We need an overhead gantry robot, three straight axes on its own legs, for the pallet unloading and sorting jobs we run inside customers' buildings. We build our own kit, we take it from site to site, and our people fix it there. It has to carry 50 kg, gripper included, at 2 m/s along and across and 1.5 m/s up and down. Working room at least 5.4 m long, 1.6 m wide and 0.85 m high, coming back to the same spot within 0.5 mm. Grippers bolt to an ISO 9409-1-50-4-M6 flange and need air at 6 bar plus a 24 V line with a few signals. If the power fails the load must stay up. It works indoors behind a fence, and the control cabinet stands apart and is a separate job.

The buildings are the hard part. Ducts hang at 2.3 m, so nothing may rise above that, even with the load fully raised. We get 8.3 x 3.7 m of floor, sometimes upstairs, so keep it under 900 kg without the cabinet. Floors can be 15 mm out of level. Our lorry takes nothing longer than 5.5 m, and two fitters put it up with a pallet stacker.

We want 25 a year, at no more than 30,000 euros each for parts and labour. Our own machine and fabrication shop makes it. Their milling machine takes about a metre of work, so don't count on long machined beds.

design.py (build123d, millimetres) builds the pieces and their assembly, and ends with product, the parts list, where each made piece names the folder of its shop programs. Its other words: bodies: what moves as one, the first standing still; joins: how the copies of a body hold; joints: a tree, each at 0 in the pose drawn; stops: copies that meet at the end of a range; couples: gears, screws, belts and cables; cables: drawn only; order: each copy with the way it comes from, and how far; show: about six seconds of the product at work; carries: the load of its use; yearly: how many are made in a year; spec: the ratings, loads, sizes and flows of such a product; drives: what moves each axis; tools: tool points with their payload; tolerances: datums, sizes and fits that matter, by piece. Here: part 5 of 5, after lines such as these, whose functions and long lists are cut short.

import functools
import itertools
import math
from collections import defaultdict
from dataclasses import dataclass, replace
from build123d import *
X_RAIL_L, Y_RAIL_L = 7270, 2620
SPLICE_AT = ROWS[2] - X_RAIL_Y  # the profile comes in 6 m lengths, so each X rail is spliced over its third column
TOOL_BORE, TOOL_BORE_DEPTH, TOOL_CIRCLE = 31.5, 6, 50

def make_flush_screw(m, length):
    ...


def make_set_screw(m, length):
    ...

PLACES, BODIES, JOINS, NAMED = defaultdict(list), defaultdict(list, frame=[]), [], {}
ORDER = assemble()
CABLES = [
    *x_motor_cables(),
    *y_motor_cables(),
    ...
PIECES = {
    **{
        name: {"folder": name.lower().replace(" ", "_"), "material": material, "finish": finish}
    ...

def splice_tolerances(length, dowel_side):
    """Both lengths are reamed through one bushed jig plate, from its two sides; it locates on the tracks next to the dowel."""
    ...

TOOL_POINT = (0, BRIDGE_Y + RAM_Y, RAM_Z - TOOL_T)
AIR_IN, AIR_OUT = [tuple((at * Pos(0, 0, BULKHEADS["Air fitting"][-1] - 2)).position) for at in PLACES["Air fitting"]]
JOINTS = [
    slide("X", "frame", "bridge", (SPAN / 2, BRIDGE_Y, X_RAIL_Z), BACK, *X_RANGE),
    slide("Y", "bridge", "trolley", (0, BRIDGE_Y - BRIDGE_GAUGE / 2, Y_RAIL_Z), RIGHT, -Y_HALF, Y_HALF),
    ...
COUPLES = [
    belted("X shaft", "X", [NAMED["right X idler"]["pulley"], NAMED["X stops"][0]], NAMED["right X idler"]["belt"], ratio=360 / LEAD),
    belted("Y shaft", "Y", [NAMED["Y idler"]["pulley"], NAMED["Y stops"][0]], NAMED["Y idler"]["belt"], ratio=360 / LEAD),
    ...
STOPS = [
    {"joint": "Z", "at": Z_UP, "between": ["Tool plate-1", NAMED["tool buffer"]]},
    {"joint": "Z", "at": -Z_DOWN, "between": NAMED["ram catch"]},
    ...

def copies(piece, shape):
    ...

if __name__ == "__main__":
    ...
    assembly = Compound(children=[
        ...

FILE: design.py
        *copies("Flush screw M3x8", make_flush_screw(3, 8)),  # Flush screw M3x8
        *copies("Flush screw M4x12", make_flush_screw(4, 12)),  # Flush screw M4x12
        *copies("Flush screw M5x20", make_flush_screw(5, 20)),  # Flush screw M5x20
        *copies("Flush screw M6x14", make_flush_screw(6, 14)),  # Flush screw M6x14
        *copies("Set screw M5x20", make_set_screw(5, 20)),  # Set screw M5x20
    ])

product = {
    "name": "Overhead three-axis gantry robot",
    "yearly": 25,
    "pieces": PIECES,
    "tolerances": {"X rail": splice_tolerances(SPLICE_AT, -1), "X rail extension": splice_tolerances(X_RAIL_L - SPLICE_AT, 1)},
    "bodies": dict(BODIES),
    "joins": JOINS,
    "joints": JOINTS,
    "couples": COUPLES,
    "stops": STOPS,
    # 4 Nm through 5:1 at 85 % on a 27 mm pitch radius gives 630 N; through 10:1 at 90 % and the 1:2 telescope, 665 N.
    # With 50 kg, X needs 490 N and Y 310 N for 3 m/s2; Z needs 600 N to hold, which is 3.3 Nm on its brake, and 955 N for 5 m/s2.
    # The full load travels with Z raised. A brake gives 1020 N on any axis, so it loads no belt much more than the drive's peak.
    # The X and Y belts are tensioned to 1270 N, so that both runs stay taut when a drive brakes at its peak.
    # 25 AT10 bears 184 N a tooth: 1470 N on a pulley, 2570 N at the end from the drive pulley and 1840 N at the end from the idler.
    # AT5 bears 35 N a tooth and cm: the lifting belt takes 2000 N and bears 2100 on its pulley, 2450 in a grip;
    # the doubling belt takes 1000 N and bears 1570 in a grip.
    "drives": [
        {"joint": "X", "by": NAMED["X motor"], "rated": 620, "peak": 1750, "speed": 2000, "brake": True},
        {"joint": "Y", "by": NAMED["Y motor"], "rated": 580, "peak": 1470, "speed": 2000, "brake": True},
        {"joint": "Z", "by": NAMED["Z motor"], "rated": 660, "peak": 1000, "speed": 1500, "brake": True},
    ],
    "tools": [{"on": "Tool plate-1", "at": TOOL_POINT, "payload_kg": 50}],
    "carries": [{"on": ["Tool plate-1"], "newtons": 490}],
    # Supply, all from the cabinet. Each motor cable is screened and has a metal coupling of its own on the plug plate:
    #   560 V DC bus (400 V three-phase, 10 kW, with braking resistor) -> three 10 A servo drives -> X, Y and Z power cables,
    #   4 x 1.5 mm2; 3 A rated, 9 A peak
    #   24 V DC, 0.6 A, from each drive's brake output -> a pair in its power cable -> X, Y and Z brakes
    #   7 V resolver excitation, 50 mA, from each drive -> X, Y and Z feedback cables, 4 x 2 x 0.25 mm2, with the winding's thermistor
    #   24 V DC -> the corner box's receptacle -> sensor board, fused at 0.5 A -> three X switches by their leads; three Y and three
    #   Z switches by the splitters and the trunk cable; their nine signals go on to the drives' home, slow-down and limit inputs
    #   24 V DC, fused at 2 A, and six signals -> tool coupling -> tool cable, 8 x 0.25 mm2 -> tool socket
    #   air at 6 bar -> air inlet -> hose 6 x 4 -> air fitting; the valve sits on the gripper, and a stop leaves both supplies on
    #   earth -> a core of each power cable -> its coupling, the frame and its motor; and a lead to the box's earth screw
    # Each drive guards its motor against overload by current and thermistor. The robot works inside a fence, as its line shaft is bare.
    # The stop buttons on cabinet and pendant and the fence's door work a two-channel relay, stop category 1 of IEC 60204-1:
    # the drives brake at their peak, within 0.2 m; after 0.3 s the relay cuts their torque and the brakes' supply.
    # The door stays locked until then. If power fails, the three spring brakes alone stop the axes within 0.4 m.
    "cables": CABLES,
    "order": ORDER,
    "show": [
        {"move": {"Y": -300, "Z": -350}, "seconds": 0.8},
        {"move": {"Z": 530}, "seconds": 1},
        {"move": {"X": -2600, "Y": 850}, "seconds": 2},
        {"move": {"Z": -350}, "seconds": 1},
        {"move": {"Z": 0}, "seconds": 0.6},
        {"move": {"X": 0, "Y": 0}, "seconds": 2},
    ],
    "spec": {
        "grams": 750000,
        "mates": [["Tool plate-1", f"PCD {TOOL_CIRCLE}"]],
        "flows": [{"of": "air", "bar": 6, "in": AIR_IN, "out": AIR_OUT, "bore": 2.5}],  # from the hose through the tool plate
    },
}
